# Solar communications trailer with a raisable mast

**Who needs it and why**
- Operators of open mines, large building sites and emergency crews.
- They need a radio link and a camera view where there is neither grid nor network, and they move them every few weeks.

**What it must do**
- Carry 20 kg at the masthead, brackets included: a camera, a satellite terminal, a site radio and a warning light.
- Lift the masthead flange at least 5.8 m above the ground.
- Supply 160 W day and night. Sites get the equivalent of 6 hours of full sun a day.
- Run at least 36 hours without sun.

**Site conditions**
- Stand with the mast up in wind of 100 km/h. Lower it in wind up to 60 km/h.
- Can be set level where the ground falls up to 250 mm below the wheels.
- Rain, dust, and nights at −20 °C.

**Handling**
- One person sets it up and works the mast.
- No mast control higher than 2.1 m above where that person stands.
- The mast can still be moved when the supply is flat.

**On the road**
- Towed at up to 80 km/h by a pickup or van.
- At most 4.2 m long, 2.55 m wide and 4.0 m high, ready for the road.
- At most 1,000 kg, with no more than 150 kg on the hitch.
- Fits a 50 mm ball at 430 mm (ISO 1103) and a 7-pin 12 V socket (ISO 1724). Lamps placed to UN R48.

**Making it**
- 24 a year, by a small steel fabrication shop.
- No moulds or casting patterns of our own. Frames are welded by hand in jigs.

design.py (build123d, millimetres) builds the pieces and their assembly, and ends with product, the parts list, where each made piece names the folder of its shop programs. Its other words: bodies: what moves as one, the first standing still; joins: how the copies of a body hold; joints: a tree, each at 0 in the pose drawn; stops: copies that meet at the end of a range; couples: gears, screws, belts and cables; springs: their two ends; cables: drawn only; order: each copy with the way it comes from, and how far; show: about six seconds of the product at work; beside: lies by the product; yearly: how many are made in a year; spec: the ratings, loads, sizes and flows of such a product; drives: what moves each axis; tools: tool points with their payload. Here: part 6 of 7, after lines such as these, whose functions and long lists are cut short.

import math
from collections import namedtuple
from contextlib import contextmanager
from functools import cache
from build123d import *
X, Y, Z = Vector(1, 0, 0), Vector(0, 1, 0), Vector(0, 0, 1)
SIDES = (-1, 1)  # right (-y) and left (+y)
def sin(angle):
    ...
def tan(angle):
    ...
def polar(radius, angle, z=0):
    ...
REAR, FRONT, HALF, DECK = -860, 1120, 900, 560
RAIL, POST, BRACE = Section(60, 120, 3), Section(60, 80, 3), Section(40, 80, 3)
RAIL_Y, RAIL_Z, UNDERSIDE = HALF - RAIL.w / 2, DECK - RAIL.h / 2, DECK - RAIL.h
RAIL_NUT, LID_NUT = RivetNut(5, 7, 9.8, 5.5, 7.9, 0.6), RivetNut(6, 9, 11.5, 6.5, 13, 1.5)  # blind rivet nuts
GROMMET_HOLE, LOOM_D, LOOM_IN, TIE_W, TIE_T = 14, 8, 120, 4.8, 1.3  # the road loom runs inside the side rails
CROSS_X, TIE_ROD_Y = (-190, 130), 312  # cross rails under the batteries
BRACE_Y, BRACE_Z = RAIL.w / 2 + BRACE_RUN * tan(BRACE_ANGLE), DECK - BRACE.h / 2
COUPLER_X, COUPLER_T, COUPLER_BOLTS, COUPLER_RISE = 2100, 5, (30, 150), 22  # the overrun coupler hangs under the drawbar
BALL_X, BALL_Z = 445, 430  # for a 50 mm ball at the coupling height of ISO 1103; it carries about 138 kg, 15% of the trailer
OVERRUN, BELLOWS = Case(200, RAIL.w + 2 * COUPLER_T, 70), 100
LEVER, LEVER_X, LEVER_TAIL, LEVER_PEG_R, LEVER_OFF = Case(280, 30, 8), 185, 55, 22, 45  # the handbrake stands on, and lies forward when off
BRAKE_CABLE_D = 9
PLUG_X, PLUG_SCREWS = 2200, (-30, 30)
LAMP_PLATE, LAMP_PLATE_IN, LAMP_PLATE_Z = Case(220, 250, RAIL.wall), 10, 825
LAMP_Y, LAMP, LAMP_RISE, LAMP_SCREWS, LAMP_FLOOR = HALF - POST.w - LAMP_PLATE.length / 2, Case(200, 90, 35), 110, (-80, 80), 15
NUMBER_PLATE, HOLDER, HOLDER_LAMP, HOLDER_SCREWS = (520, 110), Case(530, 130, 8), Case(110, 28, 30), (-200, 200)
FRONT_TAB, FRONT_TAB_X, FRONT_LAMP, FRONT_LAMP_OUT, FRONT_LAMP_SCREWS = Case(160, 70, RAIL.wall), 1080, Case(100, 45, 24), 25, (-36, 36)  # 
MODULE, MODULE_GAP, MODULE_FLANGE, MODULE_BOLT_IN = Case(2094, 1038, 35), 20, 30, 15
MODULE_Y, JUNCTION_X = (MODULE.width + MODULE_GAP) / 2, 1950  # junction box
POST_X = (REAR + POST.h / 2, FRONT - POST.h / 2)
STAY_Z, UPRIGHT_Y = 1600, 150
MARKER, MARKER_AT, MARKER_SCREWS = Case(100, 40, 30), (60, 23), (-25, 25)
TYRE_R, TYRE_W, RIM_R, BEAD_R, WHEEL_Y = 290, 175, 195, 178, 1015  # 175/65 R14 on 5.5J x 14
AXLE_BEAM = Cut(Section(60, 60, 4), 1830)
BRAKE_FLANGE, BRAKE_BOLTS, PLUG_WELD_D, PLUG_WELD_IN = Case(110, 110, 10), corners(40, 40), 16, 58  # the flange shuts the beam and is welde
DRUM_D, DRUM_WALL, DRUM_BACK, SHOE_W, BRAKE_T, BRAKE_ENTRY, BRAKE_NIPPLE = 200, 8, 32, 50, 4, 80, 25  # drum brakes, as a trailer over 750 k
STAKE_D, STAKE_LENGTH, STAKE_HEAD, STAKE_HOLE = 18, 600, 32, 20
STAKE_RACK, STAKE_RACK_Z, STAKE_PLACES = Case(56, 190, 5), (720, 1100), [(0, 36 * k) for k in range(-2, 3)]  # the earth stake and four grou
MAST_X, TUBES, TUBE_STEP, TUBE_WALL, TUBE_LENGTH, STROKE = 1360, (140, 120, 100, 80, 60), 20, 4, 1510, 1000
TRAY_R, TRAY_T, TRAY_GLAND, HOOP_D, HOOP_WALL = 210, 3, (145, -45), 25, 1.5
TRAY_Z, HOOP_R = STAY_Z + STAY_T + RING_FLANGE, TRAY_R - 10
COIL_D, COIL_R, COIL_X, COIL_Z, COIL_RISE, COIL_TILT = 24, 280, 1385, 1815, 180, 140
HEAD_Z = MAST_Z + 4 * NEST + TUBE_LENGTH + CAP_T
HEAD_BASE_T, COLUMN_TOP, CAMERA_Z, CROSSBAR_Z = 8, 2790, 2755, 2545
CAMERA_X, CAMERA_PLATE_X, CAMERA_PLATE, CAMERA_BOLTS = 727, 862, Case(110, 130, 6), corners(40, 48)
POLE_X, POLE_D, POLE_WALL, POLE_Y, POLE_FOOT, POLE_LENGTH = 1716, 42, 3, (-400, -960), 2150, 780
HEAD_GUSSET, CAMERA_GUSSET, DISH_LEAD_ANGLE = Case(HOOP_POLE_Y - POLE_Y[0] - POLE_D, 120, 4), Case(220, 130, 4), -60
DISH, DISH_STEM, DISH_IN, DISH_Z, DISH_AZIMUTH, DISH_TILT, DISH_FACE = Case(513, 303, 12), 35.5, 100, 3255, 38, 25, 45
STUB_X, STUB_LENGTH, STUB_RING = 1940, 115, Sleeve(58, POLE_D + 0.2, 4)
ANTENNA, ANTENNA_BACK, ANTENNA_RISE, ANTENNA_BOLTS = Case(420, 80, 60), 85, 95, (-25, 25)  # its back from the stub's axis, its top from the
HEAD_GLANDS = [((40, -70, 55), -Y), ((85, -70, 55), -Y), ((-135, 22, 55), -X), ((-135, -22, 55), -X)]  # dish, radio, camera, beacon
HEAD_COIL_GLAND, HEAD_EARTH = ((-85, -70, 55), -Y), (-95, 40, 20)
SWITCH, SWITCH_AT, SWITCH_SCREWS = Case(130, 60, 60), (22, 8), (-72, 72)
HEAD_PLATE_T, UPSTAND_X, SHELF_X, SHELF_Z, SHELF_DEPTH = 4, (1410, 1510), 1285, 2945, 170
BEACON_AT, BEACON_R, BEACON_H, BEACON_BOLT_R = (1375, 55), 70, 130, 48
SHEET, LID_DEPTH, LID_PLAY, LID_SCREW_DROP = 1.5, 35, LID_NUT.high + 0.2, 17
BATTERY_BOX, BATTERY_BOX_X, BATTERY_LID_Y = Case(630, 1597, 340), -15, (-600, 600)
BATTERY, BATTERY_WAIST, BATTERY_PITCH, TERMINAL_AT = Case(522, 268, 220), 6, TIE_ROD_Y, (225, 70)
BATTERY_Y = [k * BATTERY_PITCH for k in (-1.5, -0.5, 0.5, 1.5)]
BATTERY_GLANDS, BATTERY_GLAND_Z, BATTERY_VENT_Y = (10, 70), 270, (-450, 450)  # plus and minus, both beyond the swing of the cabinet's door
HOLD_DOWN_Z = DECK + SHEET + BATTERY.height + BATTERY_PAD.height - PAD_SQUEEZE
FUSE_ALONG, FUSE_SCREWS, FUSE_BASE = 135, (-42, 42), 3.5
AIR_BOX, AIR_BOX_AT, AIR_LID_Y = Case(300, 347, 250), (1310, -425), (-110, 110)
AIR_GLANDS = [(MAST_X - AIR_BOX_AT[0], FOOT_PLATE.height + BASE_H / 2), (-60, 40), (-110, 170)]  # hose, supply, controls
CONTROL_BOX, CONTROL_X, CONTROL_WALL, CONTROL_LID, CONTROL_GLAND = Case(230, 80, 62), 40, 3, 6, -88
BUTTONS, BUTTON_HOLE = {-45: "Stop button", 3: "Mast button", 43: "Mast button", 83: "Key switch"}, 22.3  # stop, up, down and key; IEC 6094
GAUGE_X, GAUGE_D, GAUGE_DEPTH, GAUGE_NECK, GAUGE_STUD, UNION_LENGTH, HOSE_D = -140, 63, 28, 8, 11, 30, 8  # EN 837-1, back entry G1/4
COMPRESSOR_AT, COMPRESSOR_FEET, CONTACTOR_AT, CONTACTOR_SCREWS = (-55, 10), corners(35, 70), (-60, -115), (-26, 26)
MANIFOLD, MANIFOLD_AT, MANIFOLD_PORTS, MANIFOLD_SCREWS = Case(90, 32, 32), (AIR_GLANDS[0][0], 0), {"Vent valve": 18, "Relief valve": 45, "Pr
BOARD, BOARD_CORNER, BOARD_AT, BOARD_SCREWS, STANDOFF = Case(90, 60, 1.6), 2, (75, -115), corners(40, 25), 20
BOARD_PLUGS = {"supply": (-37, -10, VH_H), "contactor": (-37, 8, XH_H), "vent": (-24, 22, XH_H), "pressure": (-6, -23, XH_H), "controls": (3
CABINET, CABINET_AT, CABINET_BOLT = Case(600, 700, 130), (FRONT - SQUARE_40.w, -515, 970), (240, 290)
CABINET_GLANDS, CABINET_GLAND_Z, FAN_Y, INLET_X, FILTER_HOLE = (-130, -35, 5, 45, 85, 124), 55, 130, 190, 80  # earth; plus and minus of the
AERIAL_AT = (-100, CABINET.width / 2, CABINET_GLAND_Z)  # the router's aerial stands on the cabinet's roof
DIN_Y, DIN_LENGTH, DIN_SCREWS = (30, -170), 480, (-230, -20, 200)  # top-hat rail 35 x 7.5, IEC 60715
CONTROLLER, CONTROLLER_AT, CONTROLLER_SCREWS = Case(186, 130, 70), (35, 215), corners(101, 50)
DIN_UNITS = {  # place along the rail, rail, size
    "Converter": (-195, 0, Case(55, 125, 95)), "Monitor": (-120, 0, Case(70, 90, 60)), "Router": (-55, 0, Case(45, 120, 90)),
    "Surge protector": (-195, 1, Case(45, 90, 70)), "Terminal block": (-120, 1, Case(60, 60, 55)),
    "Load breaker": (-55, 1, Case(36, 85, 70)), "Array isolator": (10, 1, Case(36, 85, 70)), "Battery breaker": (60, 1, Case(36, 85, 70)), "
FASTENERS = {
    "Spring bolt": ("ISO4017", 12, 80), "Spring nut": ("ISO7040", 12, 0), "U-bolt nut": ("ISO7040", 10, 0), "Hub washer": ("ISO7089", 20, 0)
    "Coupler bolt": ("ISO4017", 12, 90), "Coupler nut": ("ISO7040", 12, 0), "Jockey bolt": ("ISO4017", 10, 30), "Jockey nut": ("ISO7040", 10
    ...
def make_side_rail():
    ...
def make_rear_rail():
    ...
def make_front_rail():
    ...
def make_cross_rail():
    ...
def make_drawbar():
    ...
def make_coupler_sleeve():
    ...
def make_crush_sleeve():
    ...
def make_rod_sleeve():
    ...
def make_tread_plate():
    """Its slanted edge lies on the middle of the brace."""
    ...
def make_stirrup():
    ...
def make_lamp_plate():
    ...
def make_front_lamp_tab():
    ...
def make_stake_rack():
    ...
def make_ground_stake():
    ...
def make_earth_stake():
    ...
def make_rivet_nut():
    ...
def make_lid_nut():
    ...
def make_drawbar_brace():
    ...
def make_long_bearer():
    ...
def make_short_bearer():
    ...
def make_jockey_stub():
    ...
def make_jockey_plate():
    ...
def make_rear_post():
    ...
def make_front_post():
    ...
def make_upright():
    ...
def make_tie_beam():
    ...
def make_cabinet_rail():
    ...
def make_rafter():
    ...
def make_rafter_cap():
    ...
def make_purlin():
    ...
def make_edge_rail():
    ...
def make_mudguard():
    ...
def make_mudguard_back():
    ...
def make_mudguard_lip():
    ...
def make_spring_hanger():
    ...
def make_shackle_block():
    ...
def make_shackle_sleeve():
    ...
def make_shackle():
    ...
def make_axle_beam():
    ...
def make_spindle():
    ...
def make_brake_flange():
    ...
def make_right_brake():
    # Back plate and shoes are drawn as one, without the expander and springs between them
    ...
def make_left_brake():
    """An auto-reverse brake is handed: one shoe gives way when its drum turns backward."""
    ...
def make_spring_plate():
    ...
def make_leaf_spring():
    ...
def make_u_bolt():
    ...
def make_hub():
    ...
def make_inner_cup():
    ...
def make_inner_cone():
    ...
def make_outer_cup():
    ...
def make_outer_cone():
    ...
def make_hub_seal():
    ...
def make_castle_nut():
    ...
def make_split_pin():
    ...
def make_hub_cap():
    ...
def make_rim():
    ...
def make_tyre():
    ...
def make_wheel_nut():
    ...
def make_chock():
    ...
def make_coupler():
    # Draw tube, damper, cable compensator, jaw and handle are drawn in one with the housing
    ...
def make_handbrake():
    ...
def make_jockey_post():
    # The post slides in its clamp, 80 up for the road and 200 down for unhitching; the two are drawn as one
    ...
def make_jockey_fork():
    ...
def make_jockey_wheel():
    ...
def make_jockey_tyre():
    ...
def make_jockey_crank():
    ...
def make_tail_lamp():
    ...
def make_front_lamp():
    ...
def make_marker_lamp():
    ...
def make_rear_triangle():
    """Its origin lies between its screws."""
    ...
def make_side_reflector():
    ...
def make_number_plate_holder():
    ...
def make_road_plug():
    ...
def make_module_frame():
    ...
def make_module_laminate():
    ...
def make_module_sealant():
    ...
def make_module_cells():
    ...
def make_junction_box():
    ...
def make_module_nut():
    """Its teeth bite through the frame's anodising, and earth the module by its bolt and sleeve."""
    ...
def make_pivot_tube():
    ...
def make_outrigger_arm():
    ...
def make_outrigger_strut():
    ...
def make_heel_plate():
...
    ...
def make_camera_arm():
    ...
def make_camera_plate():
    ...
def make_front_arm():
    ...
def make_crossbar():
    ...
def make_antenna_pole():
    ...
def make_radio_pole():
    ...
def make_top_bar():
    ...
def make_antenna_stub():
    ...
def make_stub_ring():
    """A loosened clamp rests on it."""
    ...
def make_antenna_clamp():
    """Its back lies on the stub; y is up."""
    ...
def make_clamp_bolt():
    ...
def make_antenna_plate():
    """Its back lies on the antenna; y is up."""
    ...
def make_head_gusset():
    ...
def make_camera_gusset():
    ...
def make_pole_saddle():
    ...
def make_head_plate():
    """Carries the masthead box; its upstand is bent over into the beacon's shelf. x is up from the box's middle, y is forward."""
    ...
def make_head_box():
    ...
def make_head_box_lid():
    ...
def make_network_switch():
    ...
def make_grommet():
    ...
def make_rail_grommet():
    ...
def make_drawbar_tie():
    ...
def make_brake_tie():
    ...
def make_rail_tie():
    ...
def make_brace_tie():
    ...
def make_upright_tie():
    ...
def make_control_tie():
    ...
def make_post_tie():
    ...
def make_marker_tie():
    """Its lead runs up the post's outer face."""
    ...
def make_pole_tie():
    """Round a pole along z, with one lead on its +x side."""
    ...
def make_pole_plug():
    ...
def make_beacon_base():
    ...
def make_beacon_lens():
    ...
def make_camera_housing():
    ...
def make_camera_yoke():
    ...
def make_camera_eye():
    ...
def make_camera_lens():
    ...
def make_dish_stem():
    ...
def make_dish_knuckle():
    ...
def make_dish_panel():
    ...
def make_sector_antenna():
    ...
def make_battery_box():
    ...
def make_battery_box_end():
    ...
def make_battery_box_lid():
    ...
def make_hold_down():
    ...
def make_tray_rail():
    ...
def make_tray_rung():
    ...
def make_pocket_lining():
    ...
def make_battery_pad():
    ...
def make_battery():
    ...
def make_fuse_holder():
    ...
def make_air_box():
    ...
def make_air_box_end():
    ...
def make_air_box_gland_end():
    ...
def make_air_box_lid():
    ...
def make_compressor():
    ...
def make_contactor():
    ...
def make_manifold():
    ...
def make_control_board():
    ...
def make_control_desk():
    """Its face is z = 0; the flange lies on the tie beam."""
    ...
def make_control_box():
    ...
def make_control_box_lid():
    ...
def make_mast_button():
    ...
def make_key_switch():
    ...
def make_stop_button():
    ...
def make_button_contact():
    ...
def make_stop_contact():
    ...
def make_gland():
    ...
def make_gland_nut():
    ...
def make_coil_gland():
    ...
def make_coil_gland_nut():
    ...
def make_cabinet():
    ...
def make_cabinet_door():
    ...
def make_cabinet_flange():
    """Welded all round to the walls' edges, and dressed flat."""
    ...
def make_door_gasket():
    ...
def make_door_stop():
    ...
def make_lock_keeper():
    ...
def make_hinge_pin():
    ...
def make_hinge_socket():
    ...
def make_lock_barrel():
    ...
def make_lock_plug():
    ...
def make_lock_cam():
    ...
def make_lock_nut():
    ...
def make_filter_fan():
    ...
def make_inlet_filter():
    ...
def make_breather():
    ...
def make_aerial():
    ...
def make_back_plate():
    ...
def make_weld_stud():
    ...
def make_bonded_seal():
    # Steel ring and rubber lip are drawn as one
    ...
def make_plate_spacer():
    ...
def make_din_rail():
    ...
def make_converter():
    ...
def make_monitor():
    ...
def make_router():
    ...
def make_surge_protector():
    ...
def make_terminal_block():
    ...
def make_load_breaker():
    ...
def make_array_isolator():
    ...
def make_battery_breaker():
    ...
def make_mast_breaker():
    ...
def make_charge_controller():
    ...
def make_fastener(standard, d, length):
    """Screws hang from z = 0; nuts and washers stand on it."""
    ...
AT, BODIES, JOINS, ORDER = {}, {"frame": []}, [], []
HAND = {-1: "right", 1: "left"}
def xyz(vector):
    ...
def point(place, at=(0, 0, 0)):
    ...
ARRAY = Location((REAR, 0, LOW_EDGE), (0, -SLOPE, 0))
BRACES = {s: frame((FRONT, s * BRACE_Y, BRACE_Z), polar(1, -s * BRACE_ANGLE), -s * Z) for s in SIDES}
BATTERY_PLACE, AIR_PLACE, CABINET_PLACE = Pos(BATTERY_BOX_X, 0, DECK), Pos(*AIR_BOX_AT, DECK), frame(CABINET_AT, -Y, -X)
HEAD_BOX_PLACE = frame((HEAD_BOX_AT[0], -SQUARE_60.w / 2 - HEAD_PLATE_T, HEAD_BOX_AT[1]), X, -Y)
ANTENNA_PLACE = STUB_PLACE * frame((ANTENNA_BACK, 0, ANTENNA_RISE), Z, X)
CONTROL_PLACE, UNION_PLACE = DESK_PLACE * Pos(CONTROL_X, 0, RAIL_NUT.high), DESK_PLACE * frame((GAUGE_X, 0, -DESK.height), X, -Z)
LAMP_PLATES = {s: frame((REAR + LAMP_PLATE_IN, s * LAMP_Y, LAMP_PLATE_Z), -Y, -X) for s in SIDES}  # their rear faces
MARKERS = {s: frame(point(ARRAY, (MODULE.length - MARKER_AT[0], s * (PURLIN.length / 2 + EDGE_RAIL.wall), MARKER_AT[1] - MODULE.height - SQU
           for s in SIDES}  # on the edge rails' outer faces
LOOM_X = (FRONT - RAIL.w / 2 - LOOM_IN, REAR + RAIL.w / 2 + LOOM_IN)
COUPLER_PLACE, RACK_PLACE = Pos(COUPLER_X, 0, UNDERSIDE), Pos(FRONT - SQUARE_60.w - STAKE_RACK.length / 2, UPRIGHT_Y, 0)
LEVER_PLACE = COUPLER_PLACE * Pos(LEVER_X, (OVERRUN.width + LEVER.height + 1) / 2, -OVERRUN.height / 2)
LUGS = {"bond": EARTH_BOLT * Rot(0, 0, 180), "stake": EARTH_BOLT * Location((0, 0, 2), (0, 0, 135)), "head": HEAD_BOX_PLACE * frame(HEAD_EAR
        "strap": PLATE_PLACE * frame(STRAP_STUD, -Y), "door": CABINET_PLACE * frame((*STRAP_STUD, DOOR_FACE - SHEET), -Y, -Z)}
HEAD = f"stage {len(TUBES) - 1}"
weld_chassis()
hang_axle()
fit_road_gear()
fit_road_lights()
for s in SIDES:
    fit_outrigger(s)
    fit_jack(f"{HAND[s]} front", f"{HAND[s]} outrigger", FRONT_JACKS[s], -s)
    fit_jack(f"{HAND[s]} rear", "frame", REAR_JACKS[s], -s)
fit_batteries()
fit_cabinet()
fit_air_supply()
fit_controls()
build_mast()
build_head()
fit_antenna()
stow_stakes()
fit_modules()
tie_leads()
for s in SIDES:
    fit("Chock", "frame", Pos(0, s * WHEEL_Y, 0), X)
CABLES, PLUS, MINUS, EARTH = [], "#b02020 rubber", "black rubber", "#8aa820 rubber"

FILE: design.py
def lead(d, corners_, finish=MINUS, body="frame", bend=4):
    """A cable along a line of corners, each rounded to so many diameters where there is room."""
    line = [Vector(corner) for corner in corners_]
    runs = [b - a for a, b in zip(line, line[1:])]
    cuts = [0, *(bend * d * tan(a.get_angle(b) / 2) for a, b in zip(runs, runs[1:])), 0]
    room = [min(1, run.length / (a + b + 1e-9)) for run, a, b in zip(runs, cuts, cuts[1:])]
    cuts = [cut * min(room[max(k - 1, 0):k + 1]) for k, cut in enumerate(cuts)]
    through = []
    for start, run, a, b in zip(line, runs, cuts, cuts[1:]):
        way = run.normalized()
        through += [[body, xyz(start + way * along), xyz(way)] for along in ((a, run.length - b) if run.length - a - b > 1 else (a,) if b else (run.length,))]
    CABLES.append({"d": d, "finish": finish, "through": through})
    return through


def within(place, *points):
    return [point(place, at) for at in points]


def wired(*points):
    """Points in the plane of the cabinet's glands."""
    return within(CABINET_PLACE, *[(x, y, CABINET_GLAND_Z) for x, y in points])


def terminal(name, offset, side):
    """A terminal on top of a unit on the rail (side 1), or underneath (-1)."""
    along, row, size = DIN_UNITS[name]
    return along + offset, DIN_Y[row] + side * size.width / 2


def into_cabinet(gland_x, name, offset, drop=75):
    """From under the cabinet up through a gland to a unit's lower terminal."""
    x, y = terminal(name, offset, -1)
    return wired((gland_x, -CABINET.width / 2 - drop), (gland_x, -CABINET.width / 2 + 45), (x, y - 40), (x, y))


def jumper(d, start, end, finish=MINUS):
    """Between terminals that face each other across the back plate."""
    side = math.copysign(25, end[1] - start[1])
    lead(d, wired(start, *([(start[0], start[1] + side), (end[0], end[1] - side)] if start[0] != end[0] else []), end), finish)

def lay_array_leads():
    edge, up, low = MODULE_Y - 55, -16, -MODULE.height - 10
    lead(6, within(ARRAY, *[(JUNCTION_X - 15, s * y, z) for s in SIDES for y, z in ((edge, up), (edge - 70, up), (edge - 170, low))[::-s]]))
    for s, gland_x, finish in zip(SIDES, CABINET_GLANDS[1:], (PLUS, MINUS)):
        top = point(ARRAY, (JUNCTION_X + 50, s * 3.5 - UPRIGHT_Y, low))
        rise = into_cabinet(gland_x, "Array isolator", 9 * s, 92 + 4 * s)
        lead(6, [*within(ARRAY, (JUNCTION_X + 15, s * edge, up), (JUNCTION_X + 15, s * (edge - 70), up), (JUNCTION_X + 15, s * (edge - 170), low)), top,
                 (top.X, top.Y, rise[0].Z), (rise[0].X + 14, top.Y - 100, rise[0].Z), *rise], finish)


def lay_battery_leads():
    x, z = BATTERY_BOX_X + TERMINAL_AT[0], DECK + SHEET + BATTERY.height + 11
    posts = [y + s * TERMINAL_AT[1] for y in BATTERY_Y for s in SIDES]  # minus and plus in turn
    for a, b in ((1, 2), (5, 6)):
        lead(9, [(x, posts[a] + 12, z), (x, posts[b] - 12, z)])
    for a, b, out, finish in ((0, 4, 50, MINUS), (3, 7, -48, PLUS)):
        near = math.copysign(12, out)
        lead(9, [(x + near, posts[a], z), (x + out, posts[a], z), (x + out, posts[b], z), (x + near, posts[b], z)], finish)
    fuse, level, wall = Vector(CROSS_X[1], FUSE_ALONG - TIE_ROD_Y, HOLD_DOWN_Z + 36), DECK + BATTERY_GLAND_Z, BATTERY_BOX_X + BATTERY_BOX.length / 2
    lead(9, [(x, posts[3], z + 7), (x, posts[3], z + 70), fuse + (0, 22, 40), fuse + (0, 22, 0)], PLUS)
    starts = ([fuse + (0, -22, 0), fuse + (0, -22, 40), (wall - 50, fuse.Y - 22, z + 70), (wall - 50, BATTERY_GLANDS[0], level)],
              [(x, posts[4], z + 7), (x, posts[4], level + 6), (wall - 40, BATTERY_GLANDS[1], level)])
    for k, (start, y, finish) in enumerate(zip(starts, BATTERY_GLANDS, (PLUS, MINUS))):
        rise = into_cabinet(CABINET_GLANDS[3 + k], "Battery breaker", 18 * k - 9)
        drop, lane, across = wall + 70 + 15 * k, 4.5 - 9 * k, rise[0].X - 75 - 15 * k
        lead(9, [*start, (drop, y, level), (drop, lane, DECK + 4.5), (across, lane, DECK + 4.5), (across, -100, DECK + 4.5), (across, rise[0].Y, rise[0].Z), *rise], finish)


def wire_cabinet():
    strip = CONTROLLER_AT[1] - CONTROLLER.width / 2
    for s, finish in zip(SIDES, (PLUS, MINUS)):
        for name in ("Array isolator", "Battery breaker"):
            x, y = terminal(name, 9 * s, 1)
            jumper(6, (x, y), (x, strip), finish)
        x, y = terminal("Load breaker", 9 * s, 1)
        lead(5, wired((x, y), (x, y + 30), (6 * s - 20, y + 80), (6 * s - 20, strip)), finish)
        a, b = terminal("Load breaker", 9 * s, -1), terminal("Terminal block", 14 - 7 * s, -1)
        lead(4, wired(a, (a[0], a[1] - 35 - 8 * s), (b[0], a[1] - 35 - 8 * s), b), finish)
    a, b = (terminal(name, 0, 1) for name in ("Battery breaker", "Mast breaker"))
    lead(7, within(CABINET_PLACE, *[(x, y, CABINET_GLAND_Z - 20) for x, y in (a, (a[0], a[1] + 35), (b[0], b[1] + 35), b)]))
    (x, y, z), port, over = AERIAL_AT, terminal("Router", 0, 1), CABINET_GLAND_Z + 30
    lead(5, within(CABINET_PLACE, (x, y - 12, z), (x, y - 45, z), (x, y - 100, over), (x, port[1] + 85, over), (port[0], port[1] + 40, over), (*port, over)))
    for name, offset in (("Converter", -24), ("Monitor", 0), ("Router", 24)):
        jumper(5, terminal("Terminal block", offset, 1), terminal(name, -offset / 2, -1))
    jumper(5, terminal("Surge protector", -10, 1), terminal("Converter", -10, -1))
    (x, y), gap = terminal("Terminal block", -12, 1), terminal("Converter", 34, 1)[0]
    lead(3, wired((x, y), (x, y + 40), (gap, y + 85), (gap, FAN_Y), (22 - CABINET.length / 2, FAN_Y)))
    x, y = terminal("Monitor", -15, 1)
    lead(4, wired((x, y), (x, CONTROLLER_AT[1]), (CONTROLLER_AT[0] - CONTROLLER.length / 2, CONTROLLER_AT[1])), "grey rubber")
    a, b, c, surge = terminal("Monitor", 5, 1), terminal("Router", -15, 1), terminal("Router", 5, 1), terminal("Surge protector", -22.5, 0)
    lead(5, wired(a, (a[0], b[1] + 22), (b[0], b[1] + 22), b), "#2a6cb0 rubber")
    lead(5, wired(c, (c[0], c[1] + 32), (surge[0] - 30, c[1] + 32), (surge[0] - 30, surge[1] + 28), (surge[0], surge[1] + 28)), "#2a6cb0 rubber")


def wire_air_box():
    plugs = {name: Vector(BOARD_AT[0] + x, BOARD_AT[1] + y, STANDOFF + BOARD.height + high) for name, (x, y, high) in BOARD_PLUGS.items()}
    (hose_x, hose_z), (x, z), (control_x, control_z), relay, axis = *AIR_GLANDS, Vector(*CONTACTOR_AT, SHEET + 50), SHEET + MANIFOLD.height / 2
    fall, entry = into_cabinet(CABINET_GLANDS[-1], "Mast breaker", 0, 125)[::-1], point(AIR_PLACE, (x, AIR_BOX.width / 2 + 160, z))
    lead(9, [*fall, (fall[-1].X, entry.Y - 160, fall[-1].Z), (fall[-1].X, entry.Y, entry.Z), entry, *within(AIR_PLACE, (x, 130, z), (14, 130, z), (14, relay.Y, z), (relay.X + 19, relay.Y, z))])
    lead(6, within(AIR_PLACE, relay - X * 12, relay + (-12, 0, 35), (relay.X - 12, COMPRESSOR_AT[1] - 100, relay.Z + 35)))
    vent_top, switch_top = (Vector(MANIFOLD_AT[0], MANIFOLD_PORTS[name], axis + MANIFOLD.height / 2 + 58) for name in ("Vent valve", "Pressure switch"))
    starts = {"supply": (relay + (10, -10, 0), 75), "contactor": (relay + (10, 8, 0), 75), "vent": (vent_top, 140), "pressure": (switch_top, 155)}
    for name, (start, over) in starts.items():
        lead(4, within(AIR_PLACE, start, (start.X, start.Y, over), (plugs[name].X, plugs[name].Y, over), plugs[name]))
    plug, behind, face = plugs["controls"], point(CONTROL_PLACE, (CONTROL_GLAND, 0, -55)), FRONT + HOSE_D / 2
    lane, entry = UPRIGHT_Y + HOSE_D / 2, point(AIR_PLACE, (control_x, AIR_BOX.width / 2 + 90, control_z))
    lead(HOSE_D, [*within(CONTROL_PLACE, (min(BUTTONS) - 14, 0, 40), (CONTROL_GLAND, 0, 40)), behind, (face, behind.Y, 1380), (face, lane, 1380), (face, lane, DECK + 100), (entry.X, lane - 30, DECK + 100), (entry.X, 0, DECK + 100), entry,
                  *within(AIR_PLACE, (control_x, 100, control_z), (plug.X, plug.Y, control_z), plug)])
    for a, b in zip(BUTTONS, list(BUTTONS)[1:]):
        lead(5, within(CONTROL_PLACE, (a + 14, 0, 28), (b - 14, 0, 28)))
    behind, lane, port = point(UNION_PLACE, (0, 0, UNION_LENGTH + 22)), UPRIGHT_Y - HOSE_D / 2, DECK + hose_z
    lead(HOSE_D, [point(UNION_PLACE, (0, 0, UNION_LENGTH - 15)), behind, (face, behind.Y, 1450), (face, lane, 1450), (face, lane, port), (face, 0, port), (MAST_X - TUBES[0] / 2 - 15, 0, port)], "#2a6cb0 plastic")
    outlet = Vector(*COMPRESSOR_AT, SHEET) + (45, -65, 125)
    lead(HOSE_D, within(AIR_PLACE, outlet, (hose_x, outlet.Y, outlet.Z), (hose_x, outlet.Y, axis), (hose_x, -15, axis)), "#2a6cb0 plastic")
    lead(HOSE_D, [*within(AIR_PLACE, (hose_x, MANIFOLD.length + 15, axis), (hose_x, MANIFOLD.length + 30, axis), (hose_x, AIR_BOX.width / 2 - 20, hose_z)), (MAST_X, -TUBES[0] / 2 - 15, DECK + hose_z)], "#2a6cb0 plastic")


def lay_mast_coil():
    """A retractile cable: one turn lies over the tray, the others hang aslant round the collars and are drawn out with the stages."""
    gland_, mouth = Vector(MAST_X, 0, TRAY_Z) + polar(*TRAY_GLAND), point(HEAD_BOX_PLACE, HEAD_COIL_GLAND[0])
    start, wall = wired(terminal("Surge protector", -22.5, 0), (-CABINET.length / 2, DIN_Y[1]))
    through = lead(COIL_D, [start, (wall.X, gland_.Y + 14, wall.Z), (gland_.X, gland_.Y + 6, wall.Z), gland_ - Z * 80, gland_ + Z * 30], bend=3.3)
    turns = [Vector(MAST_X, 0, TRAY_Z) + polar(r, a, z) for a, r, z in ((-20, 160, 160), (35, 185, 175), (110, 190, 100), (180, 185, 70), (240, 195, 75), (300, 245, 100))]
    turns += [Vector(COIL_X, 0, COIL_Z) + polar(COIL_R, a, COIL_RISE * a / 360 + COIL_TILT * sin(a)) for a in range(0, 1036, 45)]
    turns += [Vector(MAST_X, 0, HEAD_Z) + polar(r, a, z) for a, r, z in ((0, 260, -70), (60, 180, 30), (125, 170, 50), (170, 235, -35), (205, 200, -115), (255, 135, -55))]
    line = [gland_, *turns, mouth - Z * 40]
    bodies = ["frame", *(f"stage {k}" for k in range(1, len(TUBES)))]
    through += [[bodies[k * len(bodies) // len(turns)], xyz(at), xyz((after - before).normalized())] for k, (before, at, after) in enumerate(zip(line, line[1:], line[2:]))]
    through += [[HEAD, xyz(mouth + Z * z), xyz(Z)] for z in (-35, 9)]


def lay_head_leads():
    box, left, low = HEAD_BOX_PLACE, SWITCH_AT[0] - SWITCH.length / 2, SWITCH_AT[1] - SWITCH.width / 2
    (x, y, z), _ = HEAD_COIL_GLAND
    lead(6, within(box, (x, y + 9, z), (x, 0, z), (left, 0, z)), body=HEAD)
    dish, radio, camera, beacon = (within(box, Vector(at) - out * (abs(Vector(at).dot(out)) + (left if out.X else low)), Vector(at) + out * 100) for at, out in HEAD_GLANDS)
    axis, out, arm = Vector(POLE_X, POLE_Y[0], 0), polar(1, DISH_LEAD_ANGLE), Vector(CAMERA_PLATE_X - 40, 0, CAMERA_Z - 40)
    pole, top = axis + out * (POLE_D / 2 + 3.5), POLE_FOOT + POLE_LENGTH
    lead(7, [*dish, pole + (-90, -40, dish[1].Z), pole + Z * dish[1].Z, pole + Z * top, pole + out * 22 + Z * (top + 60), pole + out * 22 + Z * (top + 130), axis + out * DISH_STEM / 2 + Z * (top + 130)],
         "grey rubber", HEAD)
    foot, loop = point(ANTENNA_PLACE, (-ANTENNA.length, 0, ANTENNA.height / 2)), Vector(STUB_X - 100, 0, radio[1].Z)
    for station in lead(7, [*radio, loop, loop - Z * 200, foot - Z * 180, foot + Z * 10], "grey rubber", HEAD, bend=8)[-2:]:  # the loop lets the antenna turn and tilt
        station[0] = "antenna"
    lead(12, [*camera, camera[1] + (-120, 20, -150), arm - Z * 70, arm], "light grey rubber", HEAD, bend=6)
    lead(7, [*beacon, beacon[1] + (30, 30, 200), (*BEACON_AT, beacon[1].Z + 200), (*BEACON_AT, SHELF_Z + 8)], body=HEAD, bend=8)


def lay_road_loom():
    """From lamp to lamp: left tail, number plate, right tail, right front, left front; and from each front lamp up its post to the marker lamp. The hanging loop lets the plug reach 300 past the ball."""
    plug, post, rail, hood = Vector(PLUG_X, 0, DECK + RAIL_NUT.high + 100), REAR + POST.h + LOOM_D / 2, REAR + RAIL.w / 2, DECK + HOLDER_LAMP.width / 2 + 5
    front, back = within(BRACES[1], *[(along, 0, (BRACE.h + LOOM_D) / 2) for along in (1080, 100)])
    lamp_x, lamp_foot, low = FRONT_TAB_X + FRONT_LAMP.height / 2, RAIL_Z - FRONT_LAMP.width / 2, UNDERSIDE - 25

    def up_to_tail_lamp(s, k):
        """Up the front of a rear post, in its outer (k = 1) or inner lane, and over the lamp plate."""
        lane, end = s * (RAIL_Y + k * LOOM_D / 2), point(LAMP_PLATES[s], (-s * 20, LAMP_PLATE.width / 2 + 15 + 7 * k, RAIL_NUT.high))
        return [(post, lane, DECK + 55 - 20 * k), (post, lane, end.Z), (post, end.Y, end.Z), end]

    def through_side_rail(s):
        return [*[(at, s * y, RAIL_Z) for at, way in zip(LOOM_X, (1, -1)) for y in (HALF - 140, RAIL_Y + 12)[::way]], (LOOM_X[1], s * (HALF - 140), DECK + 35), *up_to_tail_lamp(s, 1)]

    def under_front_lamp(s, out):
        y = s * (HALF + FRONT_TAB.length / 2 + FRONT_LAMP_OUT + out)
        return [(lamp_x, y, lamp_foot), (lamp_x, y, low - 15 * (out > 0))]

    lead(LOOM_D, [plug, plug + Z * 50, (PLUG_X, front.Y, plug.Z + 50), (PLUG_X, front.Y, front.Z - 150), front - Z * 150, front, back, (FRONT + 25, BRACE_Y, UNDERSIDE - 14), (FRONT - 90, BRACE_Y + 30, UNDERSIDE - 14),
                  *through_side_rail(1)])
    for s in SIDES:
        lead(6, [(REAR - RAIL_NUT.high, s * 25, hood), (rail, s * 25, hood), (rail, s * 120, DECK + 3), (rail, s * 700, DECK + 3), (post + 12, s * 800, DECK + 60), *up_to_tail_lamp(s, -1)])
        lane, foot, top = s * (HALF + 3), Vector(under_front_lamp(s, 0)[0]), MARKERS[s].position + Vector(0, s * LAMP_FLOOR, -MARKER.width / 2)
        lead(6, [*[(POST_X[1], y, z) for y, z in ((top.Y, top.Z), (top.Y, top.Z - 60), (lane, top.Z - 150), (lane, DECK + 100))],
                 *[(POST_X[1] - 20, y, z) for y, z in ((lane, DECK + 20), (lane, UNDERSIDE + 5), (foot.Y, UNDERSIDE + 5))], (foot.X, foot.Y, UNDERSIDE + 5), foot])
    lead(LOOM_D, [*under_front_lamp(-1, 12), (LOOM_X[0], 140 - HALF, low - 15), *through_side_rail(-1)])
    half = [(FRONT - RAIL.w / 2, y, z) for y, z in ((800, low), (700, UNDERSIDE - 3), (150, UNDERSIDE - 3), (50, UNDERSIDE - BRAKE_CABLE_D - 4))]
    lead(6, [*under_front_lamp(-1, -12), *[(x, -y, z) for x, y, z in half], *half[::-1], *under_front_lamp(1, -12)[::-1]])


def from_lug(name, run):
    return within(LUGS[name], (28, 0, 4.5), (28 + run, 0, 4.5))


def lay_earth_leads():
    """Each lug lies on bare metal, masked from the coat."""
    bond, rise = from_lug("bond", 285), wired(*[(CABINET_GLANDS[0], y - CABINET.width / 2) for y in (-90, 60)])
    lead(7, [*bond, (bond[1].X, rise[0].Y, rise[0].Z), *rise, *from_lug("plate", 45)[::-1]], EARTH)
    start, clamp = from_lug("stake", 130), point(RACK_PLACE, (-STAKE_HEAD, STAKE_PLACES[0][1], STAKE_RACK_Z[-1] + 15))
    loop = [(clamp.X + out, start[1].Y, z) for out, z in ((25, start[1].Z), (25, UNDERSIDE - 40), (-35, UNDERSIDE - 40))]
    lead(7, [*start, *loop, clamp - X * 35, clamp], EARTH)
    for station in lead(5, [*from_lug("strap", 70), *from_lug("door", 70)[::-1]], EARTH)[-2:]:
        station[0] = "door"
    x, y, z = HEAD_COIL_GLAND[0]
    lead(6, [*from_lug("head", 25), *within(HEAD_BOX_PLACE, (x, y + 30, z - 7), (x, y + 9, z - 7))], EARTH, HEAD)


def lay_brake_cables():
    """A sheathed cable runs from the coupler to each drum. The breakaway rope pulls the handbrake on; stowed, its loop lies over the coupler's nose."""
    under, nipple = UNDERSIDE - BRAKE_CABLE_D / 2, AXLE_BEAM.length / 2 + BRAKE_FLANGE.height - BRAKE_NIPPLE
    for s in SIDES:
        lane, axis = s * BRAKE_CABLE_D / 2, UNDERSIDE - OVERRUN.height / 2
        lead(BRAKE_CABLE_D, [(COUPLER_X, lane, axis), (COUPLER_X - 50, lane, axis), (COUPLER_X - 150, lane, under), (400, lane, under), (BRAKE_ENTRY, s * (nipple - 300), TYRE_R), (BRAKE_ENTRY, s * nipple, TYRE_R)], bend=15)
    tail, nose = point(LEVER_PLACE, (0, 0, -LEVER_TAIL)), Vector(COUPLER_X + BALL_X - 30, 0, BALL_Z + 25)
    low = Vector(nose.X - 30, 0, tail.Z)
    lead(3, [tail, low + Y * tail.Y, nose + Y * tail.Y, nose - Y * tail.Y, low - Y * tail.Y, low + Y * (tail.Y - 5)], "steel")[0][0] = "handbrake"


def both(name, value):
    return {f"{hand} {name}": value for hand in HAND.values()}


lay_array_leads()
lay_battery_leads()
wire_cabinet()
wire_air_box()
lay_mast_coil()
lay_head_leads()
lay_road_loom()
lay_earth_leads()
lay_brake_cables()


if __name__ == "__main__":
    assembly = Compound(children=[
        *[at * make_rear_rail() for at in AT["Rear rail"]],  # Rear rail
        *[at * make_side_rail() for at in AT["Side rail"]],  # Side rail
        *[at * make_cross_rail() for at in AT["Cross rail"]],  # Cross rail
        *[at * make_drawbar() for at in AT["Drawbar"]],  # Drawbar
        *[at * make_coupler_sleeve() for at in AT["Coupler sleeve"]],  # Coupler sleeve
        *[at * make_door_stop() for at in AT["Door stop"]],  # Door stop
        *[at * make_front_rail() for at in AT["Front rail"]],  # Front rail
        *[at * make_drawbar_brace() for at in AT["Drawbar brace"]],  # Drawbar brace
        *[at * make_long_bearer() for at in AT["Long bearer"]],  # Long bearer
        *[at * make_short_bearer() for at in AT["Short bearer"]],  # Short bearer
        *[at * make_tread_plate() for at in AT["Tread plate"]],  # Tread plate
        *[at * make_stirrup() for at in AT["Stirrup"]],  # Stirrup
        *[at * make_jockey_stub() for at in AT["Jockey stub"]],  # Jockey stub
        *[at * make_jockey_plate() for at in AT["Jockey plate"]],  # Jockey plate
        *[at * make_foot_plate() for at in AT["Foot plate"]],  # Foot plate
        *[at * make_rear_post() for at in AT["Rear post"]],  # Rear post
        *[at * make_front_post() for at in AT["Front post"]],  # Front post
        *[at * make_upright() for at in AT["Upright"]],  # Upright
        *[at * make_tie_beam() for at in AT["Tie beam"]],  # Tie beam
        *[at * make_stake_rack() for at in AT["Stake rack"]],  # Stake rack
        *[at * make_stay_plate() for at in AT["Stay plate"]],  # Stay plate
        *[at * make_control_desk() for at in AT["Control desk"]],  # Control desk
        *[at * make_stay_gusset() for at in AT["Stay gusset"]],  # Stay gusset
        *[at * make_cabinet_rail() for at in AT["Cabinet rail"]],  # Cabinet rail
        *[at * make_rafter() for at in AT["Rafter"]],  # Rafter
        *[at * make_rafter_cap() for at in AT["Rafter cap"]],  # Rafter cap
        *[at * make_purlin() for at in AT["Purlin"]],  # Purlin
        *[at * make_edge_rail() for at in AT["Edge rail"]],  # Edge rail
        *[at * make_mudguard_back() for at in AT["Mudguard back"]],  # Mudguard back
        *[at * make_mudguard() for at in AT["Mudguard"]],  # Mudguard
        *[at * make_mudguard_lip() for at in AT["Mudguard lip"]],  # Mudguard lip
        *[at * make_spring_hanger() for at in AT["Spring hanger"]],  # Spring hanger
        *[at * make_shackle_block() for at in AT["Shackle block"]],  # Shackle block
        *[at * make_jack_bracket() for at in AT["Jack bracket"]],  # Jack bracket
        *[at * make_rail_rib() for at in AT["Rail rib"]],  # Rail rib
        *[at * make_arm_rib() for at in AT["Arm rib"]],  # Arm rib
        *[at * make_lamp_plate() for at in AT["Lamp plate"]],  # Lamp plate
        *[at * make_front_lamp_tab() for at in AT["Front lamp tab"]],  # Front lamp tab
        *[at * make_hinge_pad() for at in AT["Hinge pad"]],  # Hinge pad
        *[at * make_lower_lug() for at in AT["Lower lug"]],  # Lower lug
        *[at * make_quadrant() for at in AT["Quadrant"]],  # Quadrant
        *[at * make_hinge_gusset() for at in AT["Hinge gusset"]],  # Hinge gusset
        *[at * make_axle_beam() for at in AT["Axle beam"]],  # Axle beam
        *[at * make_brake_flange() for at in AT["Brake flange"]],  # Brake flange
        *[at * make_spindle() for at in AT["Spindle"]],  # Spindle
        *[at * make_leaf_spring() for at in AT["Leaf spring"]],  # Leaf spring
        *[at * make_spring_plate() for at in AT["Spring plate"]],  # Spring plate
        *[at * make_u_bolt() for at in AT["U-bolt"]],  # U-bolt
        *[at * make_fastener(*FASTENERS["U-bolt nut"]) for at in AT["U-bolt nut"]],  # U-bolt nut
        *[at * make_shackle_sleeve() for at in AT["Shackle sleeve"]],  # Shackle sleeve
        *[at * make_shackle() for at in AT["Shackle"]],  # Shackle
        *[at * make_fastener(*FASTENERS["Spring bolt"]) for at in AT["Spring bolt"]],  # Spring bolt
        *[at * make_fastener(*FASTENERS["Spring nut"]) for at in AT["Spring nut"]],  # Spring nut
        *[at * make_right_brake() for at in AT["Right brake"]],  # Right brake
        *[at * make_left_brake() for at in AT["Left brake"]],  # Left brake
        *[at * make_fastener(*FASTENERS["Brake bolt"]) for at in AT["Brake bolt"]],  # Brake bolt
        *[at * make_hub() for at in AT["Hub"]],  # Hub
        *[at * make_inner_cup() for at in AT["Inner cup"]],  # Inner cup
        *[at * make_inner_cone() for at in AT["Inner cone"]],  # Inner cone
        *[at * make_hub_seal() for at in AT["Hub seal"]],  # Hub seal
        *[at * make_outer_cup() for at in AT["Outer cup"]],  # Outer cup
        *[at * make_outer_cone() for at in AT["Outer cone"]],  # Outer cone
        *[at * make_fastener(*FASTENERS["Hub washer"]) for at in AT["Hub washer"]],  # Hub washer
        *[at * make_castle_nut() for at in AT["Castle nut"]],  # Castle nut
        *[at * make_split_pin() for at in AT["Split pin"]],  # Split pin
        *[at * make_hub_cap() for at in AT["Hub cap"]],  # Hub cap
        *[at * make_rim() for at in AT["Rim"]],  # Rim
        *[at * make_tyre() for at in AT["Tyre"]],  # Tyre
        *[at * make_wheel_nut() for at in AT["Wheel nut"]],  # Wheel nut
        *[at * make_drawbar_plug() for at in AT["Drawbar plug"]],  # Drawbar plug
        *[at * make_coupler() for at in AT["Coupler"]],  # Coupler
        *[at * make_handbrake() for at in AT["Handbrake"]],  # Handbrake
        *[at * make_fastener(*FASTENERS["Coupler bolt"]) for at in AT["Coupler bolt"]],  # Coupler bolt
        *[at * make_fastener(*FASTENERS["Coupler nut"]) for at in AT["Coupler nut"]],  # Coupler nut
        *[at * make_rivet_nut() for at in AT["Rivet nut"]],  # Rivet nut
        *[at * make_road_plug() for at in AT["Road plug"]],  # Road plug
        *[at * make_fastener(*FASTENERS["Plug screw"]) for at in AT["Plug screw"]],  # Plug screw
        *[at * make_tail_lamp() for at in AT["Tail lamp"]],  # Tail lamp
        *[at * make_marker_lamp() for at in AT["Marker lamp"]],  # Marker lamp
        *[at * make_front_lamp() for at in AT["Front lamp"]],  # Front lamp
        *[at * make_rear_triangle() for at in AT["Rear triangle"]],  # Rear triangle
        *[at * make_side_reflector() for at in AT["Side reflector"]],  # Side reflector
        *[at * make_number_plate_holder() for at in AT["Number plate holder"]],  # Number plate holder
        *[at * make_fastener(*FASTENERS["Panel screw"]) for at in AT["Panel screw"]],  # Panel screw
        *[at * make_fastener(*FASTENERS["Lamp screw"]) for at in AT["Lamp screw"]],  # Lamp screw
        *[at * make_rail_grommet() for at in AT["Rail grommet"]],  # Rail grommet
        *[at * make_jockey_post() for at in AT["Jockey post"]],  # Jockey post
        *[at * make_jockey_fork() for at in AT["Jockey fork"]],  # Jockey fork
        *[at * make_jockey_crank() for at in AT["Jockey crank"]],  # Jockey crank
        *[at * make_jockey_wheel() for at in AT["Jockey wheel"]],  # Jockey wheel
        *[at * make_jockey_tyre() for at in AT["Jockey tyre"]],  # Jockey tyre
        *[at * make_fastener(*FASTENERS["Jockey bolt"]) for at in AT["Jockey bolt"]],  # Jockey bolt
        *[at * make_fastener(*FASTENERS["Jockey nut"]) for at in AT["Jockey nut"]],  # Jockey nut
        *[at * make_pivot_tube() for at in AT["Pivot tube"]],  # Pivot tube
        *[at * make_heel_plate() for at in AT["Heel plate"]],  # Heel plate
        *[at * make_lock_plate() for at in AT["Lock plate"]],  # Lock plate
        *[at * make_outrigger_arm() for at in AT["Outrigger arm"]],  # Outrigger arm
        *[at * make_outrigger_strut() for at in AT["Outrigger strut"]],  # Outrigger strut
        *[at * make_hinge_bush() for at in AT["Hinge bush"]],  # Hinge bush
        *[at * make_arm_plug() for at in AT["Arm plug"]],  # Arm plug
        *[at * make_plug_50() for at in AT["Plug 50"]],  # Plug 50
        *[at * make_hinge_rod() for at in AT["Hinge rod"]],  # Hinge rod
        *[at * make_rod_pin() for at in AT["Rod pin"]],  # Rod pin
        *[at * make_fastener(*FASTENERS["Swing peg"]) for at in AT["Swing peg"]],  # Swing peg
        *[at * make_swing_lock_pin() for at in AT["Swing lock pin"]],  # Swing lock pin
        *[at * make_fastener(*FASTENERS["Swivel peg"]) for at in AT["Swivel peg"]],  # Swivel peg
        *[at * make_swivel_plate() for at in AT["Swivel plate"]],  # Swivel plate
        *[at * make_swivel_stud() for at in AT["Swivel stud"]],  # Swivel stud
        *[at * make_jack_tube() for at in AT["Jack tube"]],  # Jack tube
        *[at * make_thrust_plate() for at in AT["Thrust plate"]],  # Thrust plate
        *[at * make_gear_case() for at in AT["Gear case"]],  # Gear case
        *[at * make_screw_bush() for at in AT["Screw bush"]],  # Screw bush
        *[at * make_crank_bush() for at in AT["Crank bush"]],  # Crank bush
        *[at * make_jack_leg() for at in AT["Jack leg"]],  # Jack leg
        *[at * make_jack_foot() for at in AT["Jack foot"]],  # Jack foot
        *[at * make_leg_nut() for at in AT["Leg nut"]],  # Leg nut
        *[at * make_lead_screw() for at in AT["Lead screw"]],  # Lead screw
        *[at * make_nut_pin() for at in AT["Nut pin"]],  # Nut pin
        *[at * make_thrust_race() for at in AT["Thrust race"]],  # Thrust race
        *[at * make_thrust_washer() for at in AT["Thrust washer"]],  # Thrust washer
        *[at * make_screw_gear() for at in AT["Screw gear"]],  # Screw gear
        *[at * make_gear_pin() for at in AT["Gear pin"]],  # Gear pin
        *[at * make_crank_gear() for at in AT["Crank gear"]],  # Crank gear
        *[at * make_jack_crank() for at in AT["Jack crank"]],  # Jack crank
        *[at * make_crank_grip() for at in AT["Crank grip"]],  # Crank grip
        *[at * make_friction_washer() for at in AT["Friction washer"]],  # Friction washer
        *[at * make_disc_spring() for at in AT["Disc spring"]],  # Disc spring
        *[at * make_fastener(*FASTENERS["Swivel washer"]) for at in AT["Swivel washer"]],  # Swivel washer
        *[at * make_fastener(*FASTENERS["Swivel nut"]) for at in AT["Swivel nut"]],  # Swivel nut
        *[at * make_swivel_lock_pin() for at in AT["Swivel lock pin"]],  # Swivel lock pin
        *[at * make_battery_box() for at in AT["Battery box"]],  # Battery box
        *[at * make_battery_box_end() for at in AT["Battery box end"]],  # Battery box end
        *[at * make_tray_rail() for at in AT["Tray rail"]],  # Tray rail
        *[at * make_tray_rung() for at in AT["Tray rung"]],  # Tray rung
        *[at * make_lid_nut() for at in AT["Lid nut"]],  # Lid nut
        *[at * make_gland() for at in AT["Gland"]],  # Gland
        *[at * make_gland_nut() for at in AT["Gland nut"]],  # Gland nut
        *[at * make_fastener(*FASTENERS["Tie rod"]) for at in AT["Tie rod"]],  # Tie rod
        *[at * make_fastener(*FASTENERS["Floor nut"]) for at in AT["Floor nut"]],  # Floor nut
        *[at * make_rod_sleeve() for at in AT["Rod sleeve"]],  # Rod sleeve
        *[at * make_fastener(*FASTENERS["Tie rod nut"]) for at in AT["Tie rod nut"]],  # Tie rod nut
        *[at * make_pocket_lining() for at in AT["Pocket lining"]],  # Pocket lining
        *[at * make_battery() for at in AT["Battery"]],  # Battery
        *[at * make_hold_down() for at in AT["Hold-down"]],  # Hold-down
        *[at * make_battery_pad() for at in AT["Battery pad"]],  # Battery pad
        *[at * make_fuse_holder() for at in AT["Fuse holder"]],  # Fuse holder
        *[at * make_fastener(*FASTENERS["Fuse screw"]) for at in AT["Fuse screw"]],  # Fuse screw
        *[at * make_battery_box_lid() for at in AT["Battery box lid"]],  # Battery box lid
        *[at * make_fastener(*FASTENERS["Lid screw"]) for at in AT["Lid screw"]],  # Lid screw
        *[at * make_cabinet() for at in AT["Cabinet"]],  # Cabinet
        *[at * make_hinge_pin() for at in AT["Hinge pin"]],  # Hinge pin
        *[at * make_weld_stud() for at in AT["Weld stud"]],  # Weld stud
        *[at * make_lock_keeper() for at in AT["Lock keeper"]],  # Lock keeper
        *[at * make_cabinet_flange() for at in AT["Cabinet flange"]],  # Cabinet flange
        *[at * make_coil_gland() for at in AT["Coil gland"]],  # Coil gland
        *[at * make_coil_gland_nut() for at in AT["Coil gland nut"]],  # Coil gland nut
        *[at * make_filter_fan() for at in AT["Filter fan"]],  # Filter fan
        *[at * make_inlet_filter() for at in AT["Inlet filter"]],  # Inlet filter
        *[at * make_breather() for at in AT["Breather"]],  # Breather
        *[at * make_aerial() for at in AT["Aerial"]],  # Aerial

        *[at * make_bonded_seal() for at in AT["Bonded seal"]],  # Bonded seal
        *[at * make_fastener(*FASTENERS["Cabinet bolt"]) for at in AT["Cabinet bolt"]],  # Cabinet bolt
        *[at * make_crush_sleeve() for at in AT["Crush sleeve"]],  # Crush sleeve
        *[at * make_fastener(*FASTENERS["Cabinet nut"]) for at in AT["Cabinet nut"]],  # Cabinet nut
        *[at * make_earth_lug() for at in AT["Earth lug"]],  # Earth lug
        *[at * make_plate_spacer() for at in AT["Plate spacer"]],  # Plate spacer
        *[at * make_back_plate() for at in AT["Back plate"]],  # Back plate
        *[at * make_fastener(*FASTENERS["Plate nut"]) for at in AT["Plate nut"]],  # Plate nut
        *[at * make_din_rail() for at in AT["DIN rail"]],  # DIN rail
        *[at * make_fastener(*FASTENERS["Plate screw"]) for at in AT["Plate screw"]],  # Plate screw
        *[at * make_converter() for at in AT["Converter"]],  # Converter
        *[at * make_monitor() for at in AT["Monitor"]],  # Monitor
        *[at * make_router() for at in AT["Router"]],  # Router
        *[at * make_surge_protector() for at in AT["Surge protector"]],  # Surge protector
        *[at * make_terminal_block() for at in AT["Terminal block"]],  # Terminal block
        *[at * make_load_breaker() for at in AT["Load breaker"]],  # Load breaker
        *[at * make_array_isolator() for at in AT["Array isolator"]],  # Array isolator
        *[at * make_battery_breaker() for at in AT["Battery breaker"]],  # Battery breaker
        *[at * make_mast_breaker() for at in AT["Mast breaker"]],  # Mast breaker
        *[at * make_charge_controller() for at in AT["Charge controller"]],  # Charge controller
        *[at * make_cabinet_door() for at in AT["Cabinet door"]],  # Cabinet door
        *[at * make_hinge_socket() for at in AT["Hinge socket"]],  # Hinge socket
        *[at * make_door_gasket() for at in AT["Door gasket"]],  # Door gasket
        *[at * make_lock_barrel() for at in AT["Lock barrel"]],  # Lock barrel
        *[at * make_lock_plug() for at in AT["Lock plug"]],  # Lock plug
        *[at * make_lock_nut() for at in AT["Lock nut"]],  # Lock nut
        *[at * make_lock_cam() for at in AT["Lock cam"]],  # Lock cam
        *[at * make_fastener(*FASTENERS["Cam screw"]) for at in AT["Cam screw"]],  # Cam screw
        *[at * make_air_box() for at in AT["Air box"]],  # Air box
        *[at * make_air_box_end() for at in AT["Air box end"]],  # Air box end
        *[at * make_air_box_gland_end() for at in AT["Air box gland end"]],  # Air box gland end
        *[at * make_fastener(*FASTENERS["Board standoff"]) for at in AT["Board standoff"]],  # Board standoff
        *[at * make_compressor() for at in AT["Compressor"]],  # Compressor
        *[at * make_contactor() for at in AT["Contactor"]],  # Contactor
        *[at * make_manifold() for at in AT["Manifold"]],  # Manifold
        *[at * make_check_valve() for at in AT["Check valve"]],  # Check valve
        *[at * make_hose_fitting() for at in AT["Hose fitting"]],  # Hose fitting
        *[at * make_vent_valve() for at in AT["Vent valve"]],  # Vent valve
        *[at * make_pressure_switch() for at in AT["Pressure switch"]],  # Pressure switch
        *[at * make_relief_valve() for at in AT["Relief valve"]],  # Relief valve
        *[at * make_fastener(*FASTENERS["Floor screw"]) for at in AT["Floor screw"]],  # Floor screw
        *[at * make_control_board() for at in AT["Control board"]],  # Control board
        *[at * make_pressure_gauge() for at in AT["Pressure gauge"]],  # Pressure gauge
        *[at * make_gauge_union() for at in AT["Gauge union"]],  # Gauge union
        *[at * make_control_box() for at in AT["Control box"]],  # Control box
        *[at * make_control_box_lid() for at in AT["Control box lid"]],  # Control box lid
        *[at * make_fastener(*FASTENERS["Board screw"]) for at in AT["Board screw"]],  # Board screw
        *[at * make_mast_button() for at in AT["Mast button"]],  # Mast button
        *[at * make_key_switch() for at in AT["Key switch"]],  # Key switch
        *[at * make_button_contact() for at in AT["Button contact"]],  # Button contact
        *[at * make_stop_button() for at in AT["Stop button"]],  # Stop button
        *[at * make_stop_contact() for at in AT["Stop contact"]],  # Stop contact
        *[at * make_fastener(*FASTENERS["Air box bolt"]) for at in AT["Air box bolt"]],  # Air box bolt
        *[at * make_fastener(*FASTENERS["Air box nut"]) for at in AT["Air box nut"]],  # Air box nut
        *[at * make_air_box_lid() for at in AT["Air box lid"]],  # Air box lid
        *[at * make_mast_base() for at in AT["Mast base"]],  # Mast base
        *[at * make_foot_ring_140() for at in AT["Foot ring 140"]],  # Foot ring 140
        *[at * make_mast_tube_140() for at in AT["Mast tube 140"]],  # Mast tube 140
        *[at * make_fastener(*FASTENERS["Piston screw"]) for at in AT["Piston screw"]],  # Piston screw
        *[at * make_fastener(*FASTENERS["Base bolt"]) for at in AT["Base bolt"]],  # Base bolt
        *[at * make_drain_cock() for at in AT["Drain cock"]],  # Drain cock
        *[at * make_pump_valve() for at in AT["Pump valve"]],  # Pump valve
        *[at * make_stay_ring() for at in AT["Stay ring"]],  # Stay ring
        *[at * make_coil_tray() for at in AT["Coil tray"]],  # Coil tray
        *[at * make_coil_hoop() for at in AT["Coil hoop"]],  # Coil hoop
        *[at * make_fastener(*FASTENERS["Stay bolt"]) for at in AT["Stay bolt"]],  # Stay bolt
        *[at * make_fastener(*FASTENERS["Stay nut"]) for at in AT["Stay nut"]],  # Stay nut
        *[at * make_piston_120() for at in AT["Piston 120"]],  # Piston 120
        *[at * make_lip_seal_120() for at in AT["Lip seal 120"]],  # Lip seal 120
        *[at * make_wear_ring_120() for at in AT["Wear ring 120"]],  # Wear ring 120
        *[at * make_foot_ring_120() for at in AT["Foot ring 120"]],  # Foot ring 120
        *[at * make_mast_tube_120() for at in AT["Mast tube 120"]],  # Mast tube 120
        *[at * make_stop_sleeve_120() for at in AT["Stop sleeve 120"]],  # Stop sleeve 120
        *[at * make_stop_ring_120() for at in AT["Stop ring 120"]],  # Stop ring 120
        *[at * make_collar_140() for at in AT["Collar 140"]],  # Collar 140
        *[at * make_guide_bush_120() for at in AT["Guide bush 120"]],  # Guide bush 120
        *[at * make_collar_screw() for at in AT["Collar screw"]],  # Collar screw
        *[at * make_bumper_120() for at in AT["Bumper 120"]],  # Bumper 120
        *[at * make_latch_pin() for at in AT["Latch pin"]],  # Latch pin
        *[at * make_latch_spring() for at in AT["Latch spring"]],  # Latch spring
        *[at * make_latch_housing() for at in AT["Latch housing"]],  # Latch housing
        *[at * make_latch_stem() for at in AT["Latch stem"]],  # Latch stem
        *[at * make_latch_knob() for at in AT["Latch knob"]],  # Latch knob
        *[at * make_rest_pin() for at in AT["Rest pin"]],  # Rest pin
        *[at * make_piston_100() for at in AT["Piston 100"]],  # Piston 100
        *[at * make_lip_seal_100() for at in AT["Lip seal 100"]],  # Lip seal 100
        *[at * make_wear_ring_100() for at in AT["Wear ring 100"]],  # Wear ring 100
        *[at * make_foot_ring_100() for at in AT["Foot ring 100"]],  # Foot ring 100
        *[at * make_mast_tube_100() for at in AT["Mast tube 100"]],  # Mast tube 100
        *[at * make_stop_sleeve_100() for at in AT["Stop sleeve 100"]],  # Stop sleeve 100
        *[at * make_stop_ring_100() for at in AT["Stop ring 100"]],  # Stop ring 100
        *[at * make_collar_120() for at in AT["Collar 120"]],  # Collar 120
        *[at * make_guide_bush_100() for at in AT["Guide bush 100"]],  # Guide bush 100
        *[at * make_bumper_100() for at in AT["Bumper 100"]],  # Bumper 100
        *[at * make_piston_80() for at in AT["Piston 80"]],  # Piston 80
        *[at * make_lip_seal_80() for at in AT["Lip seal 80"]],  # Lip seal 80
        *[at * make_wear_ring_80() for at in AT["Wear ring 80"]],  # Wear ring 80
        *[at * make_foot_ring_80() for at in AT["Foot ring 80"]],  # Foot ring 80
        *[at * make_mast_tube_80() for at in AT["Mast tube 80"]],  # Mast tube 80
        *[at * make_stop_sleeve_80() for at in AT["Stop sleeve 80"]],  # Stop sleeve 80
        *[at * make_stop_ring_80() for at in AT["Stop ring 80"]],  # Stop ring 80
        *[at * make_collar_100() for at in AT["Collar 100"]],  # Collar 100
        *[at * make_guide_bush_80() for at in AT["Guide bush 80"]],  # Guide bush 80
        *[at * make_bumper_80() for at in AT["Bumper 80"]],  # Bumper 80
        *[at * make_piston_60() for at in AT["Piston 60"]],  # Piston 60
        *[at * make_lip_seal_60() for at in AT["Lip seal 60"]],  # Lip seal 60
        *[at * make_wear_ring_60() for at in AT["Wear ring 60"]],  # Wear ring 60
        *[at * make_foot_ring_60() for at in AT["Foot ring 60"]],  # Foot ring 60
        *[at * make_mast_tube_60() for at in AT["Mast tube 60"]],  # Mast tube 60
        *[at * make_stop_sleeve_60() for at in AT["Stop sleeve 60"]],  # Stop sleeve 60
        *[at * make_stop_ring_60() for at in AT["Stop ring 60"]],  # Stop ring 60
        *[at * make_collar_80() for at in AT["Collar 80"]],  # Collar 80
        *[at * make_guide_bush_60() for at in AT["Guide bush 60"]],  # Guide bush 60
        *[at * make_bumper_60() for at in AT["Bumper 60"]],  # Bumper 60
        *[at * make_mast_cap() for at in AT["Mast cap"]],  # Mast cap
        *[at * make_bubble_level() for at in AT["Bubble level"]],  # Bubble level
        *[at * make_fastener(*FASTENERS["Level screw"]) for at in AT["Level screw"]],  # Level screw
        *[at * make_fastener(*FASTENERS["Earth bolt"]) for at in AT["Earth bolt"]],  # Earth bolt
        *[at * make_head_base() for at in AT["Head base"]],  # Head base
        *[at * make_head_column() for at in AT["Head column"]],  # Head column
        *[at * make_camera_arm() for at in AT["Camera arm"]],  # Camera arm
        *[at * make_camera_gusset() for at in AT["Camera gusset"]],  # Camera gusset
        *[at * make_camera_plate() for at in AT["Camera plate"]],  # Camera plate
        *[at * make_front_arm() for at in AT["Front arm"]],  # Front arm
        *[at * make_crossbar() for at in AT["Crossbar"]],  # Crossbar
        *[at * make_pole_saddle() for at in AT["Pole saddle"]],  # Pole saddle
        *[at * make_head_gusset() for at in AT["Head gusset"]],  # Head gusset
        *[at * make_antenna_pole() for at in AT["Antenna pole"]],  # Antenna pole
        *[at * make_radio_pole() for at in AT["Radio pole"]],  # Radio pole
        *[at * make_top_bar() for at in AT["Top bar"]],  # Top bar
        *[at * make_antenna_stub() for at in AT["Antenna stub"]],  # Antenna stub
        *[at * make_stub_ring() for at in AT["Stub ring"]],  # Stub ring
        *[at * make_antenna_clamp() for at in AT["Antenna clamp"]],  # Antenna clamp
        *[at * make_clamp_bolt() for at in AT["Clamp bolt"]],  # Clamp bolt
        *[at * make_fastener(*FASTENERS["Antenna nut"]) for at in AT["Antenna nut"]],  # Antenna nut
        *[at * make_antenna_plate() for at in AT["Antenna plate"]],  # Antenna plate
        *[at * make_head_plate() for at in AT["Head plate"]],  # Head plate
        *[at * make_grommet() for at in AT["Grommet"]],  # Grommet
        *[at * make_pole_plug() for at in AT["Pole plug"]],  # Pole plug
        *[at * make_plug_60() for at in AT["Plug 60"]],  # Plug 60
        *[at * make_plug_40() for at in AT["Plug 40"]],  # Plug 40
        *[at * make_fastener(*FASTENERS["Head bolt"]) for at in AT["Head bolt"]],  # Head bolt
        *[at * make_head_box() for at in AT["Head box"]],  # Head box
        *[at * make_fastener(*FASTENERS["Head box bolt"]) for at in AT["Head box bolt"]],  # Head box bolt
        *[at * make_network_switch() for at in AT["Network switch"]],  # Network switch
        *[at * make_fastener(*FASTENERS["Switch screw"]) for at in AT["Switch screw"]],  # Switch screw
        *[at * make_head_box_lid() for at in AT["Head box lid"]],  # Head box lid
        *[at * make_fastener(*FASTENERS["Head lid screw"]) for at in AT["Head lid screw"]],  # Head lid screw
        *[at * make_beacon_base() for at in AT["Beacon base"]],  # Beacon base
        *[at * make_beacon_lens() for at in AT["Beacon lens"]],  # Beacon lens
        *[at * make_fastener(*FASTENERS["Beacon bolt"]) for at in AT["Beacon bolt"]],  # Beacon bolt
        *[at * make_sector_antenna() for at in AT["Sector antenna"]],  # Sector antenna
        *[at * make_fastener(*FASTENERS["Antenna bolt"]) for at in AT["Antenna bolt"]],  # Antenna bolt
        *[at * make_camera_housing() for at in AT["Camera housing"]],  # Camera housing
        *[at * make_camera_yoke() for at in AT["Camera yoke"]],  # Camera yoke
        *[at * make_camera_eye() for at in AT["Camera eye"]],  # Camera eye
        *[at * make_camera_lens() for at in AT["Camera lens"]],  # Camera lens
        *[at * make_fastener(*FASTENERS["Camera bolt"]) for at in AT["Camera bolt"]],  # Camera bolt
        *[at * make_dish_stem() for at in AT["Dish stem"]],  # Dish stem
        *[at * make_dish_knuckle() for at in AT["Dish knuckle"]],  # Dish knuckle
        *[at * make_dish_panel() for at in AT["Dish panel"]],  # Dish panel
        *[at * make_pole_tie() for at in AT["Pole tie"]],  # Pole tie
        *[at * make_fastener(*FASTENERS["Dish bolt"]) for at in AT["Dish bolt"]],  # Dish bolt
        *[at * make_fastener(*FASTENERS["Dish nut"]) for at in AT["Dish nut"]],  # Dish nut
        *[at * make_earth_stake() for at in AT["Earth stake"]],  # Earth stake
        *[at * make_ground_stake() for at in AT["Ground stake"]],  # Ground stake
        *[at * make_module_frame() for at in AT["Module frame"]],  # Module frame
        *[at * make_module_sealant() for at in AT["Module sealant"]],  # Module sealant
        *[at * make_module_laminate() for at in AT["Module laminate"]],  # Module laminate
        *[at * make_module_cells() for at in AT["Module cells"]],  # Module cells
        *[at * make_junction_box() for at in AT["Junction box"]],  # Junction box
        *[at * make_fastener(*FASTENERS["Module bolt"]) for at in AT["Module bolt"]],  # Module bolt
        *[at * make_module_nut() for at in AT["Module nut"]],  # Module nut
        *[at * make_drawbar_tie() for at in AT["Drawbar tie"]],  # Drawbar tie
        *[at * make_brake_tie() for at in AT["Brake tie"]],  # Brake tie
        *[at * make_upright_tie() for at in AT["Upright tie"]],  # Upright tie
        *[at * make_control_tie() for at in AT["Control tie"]],  # Control tie
        *[at * make_post_tie() for at in AT["Post tie"]],  # Post tie
        *[at * make_marker_tie() for at in AT["Marker tie"]],  # Marker tie
        *[at * make_brace_tie() for at in AT["Brace tie"]],  # Brace tie
        *[at * make_rail_tie() for at in AT["Rail tie"]],  # Rail tie
        *[at * make_chock() for at in AT["Chock"]],  # Chock
    ])

product = {
    "name": "Solar communications trailer",
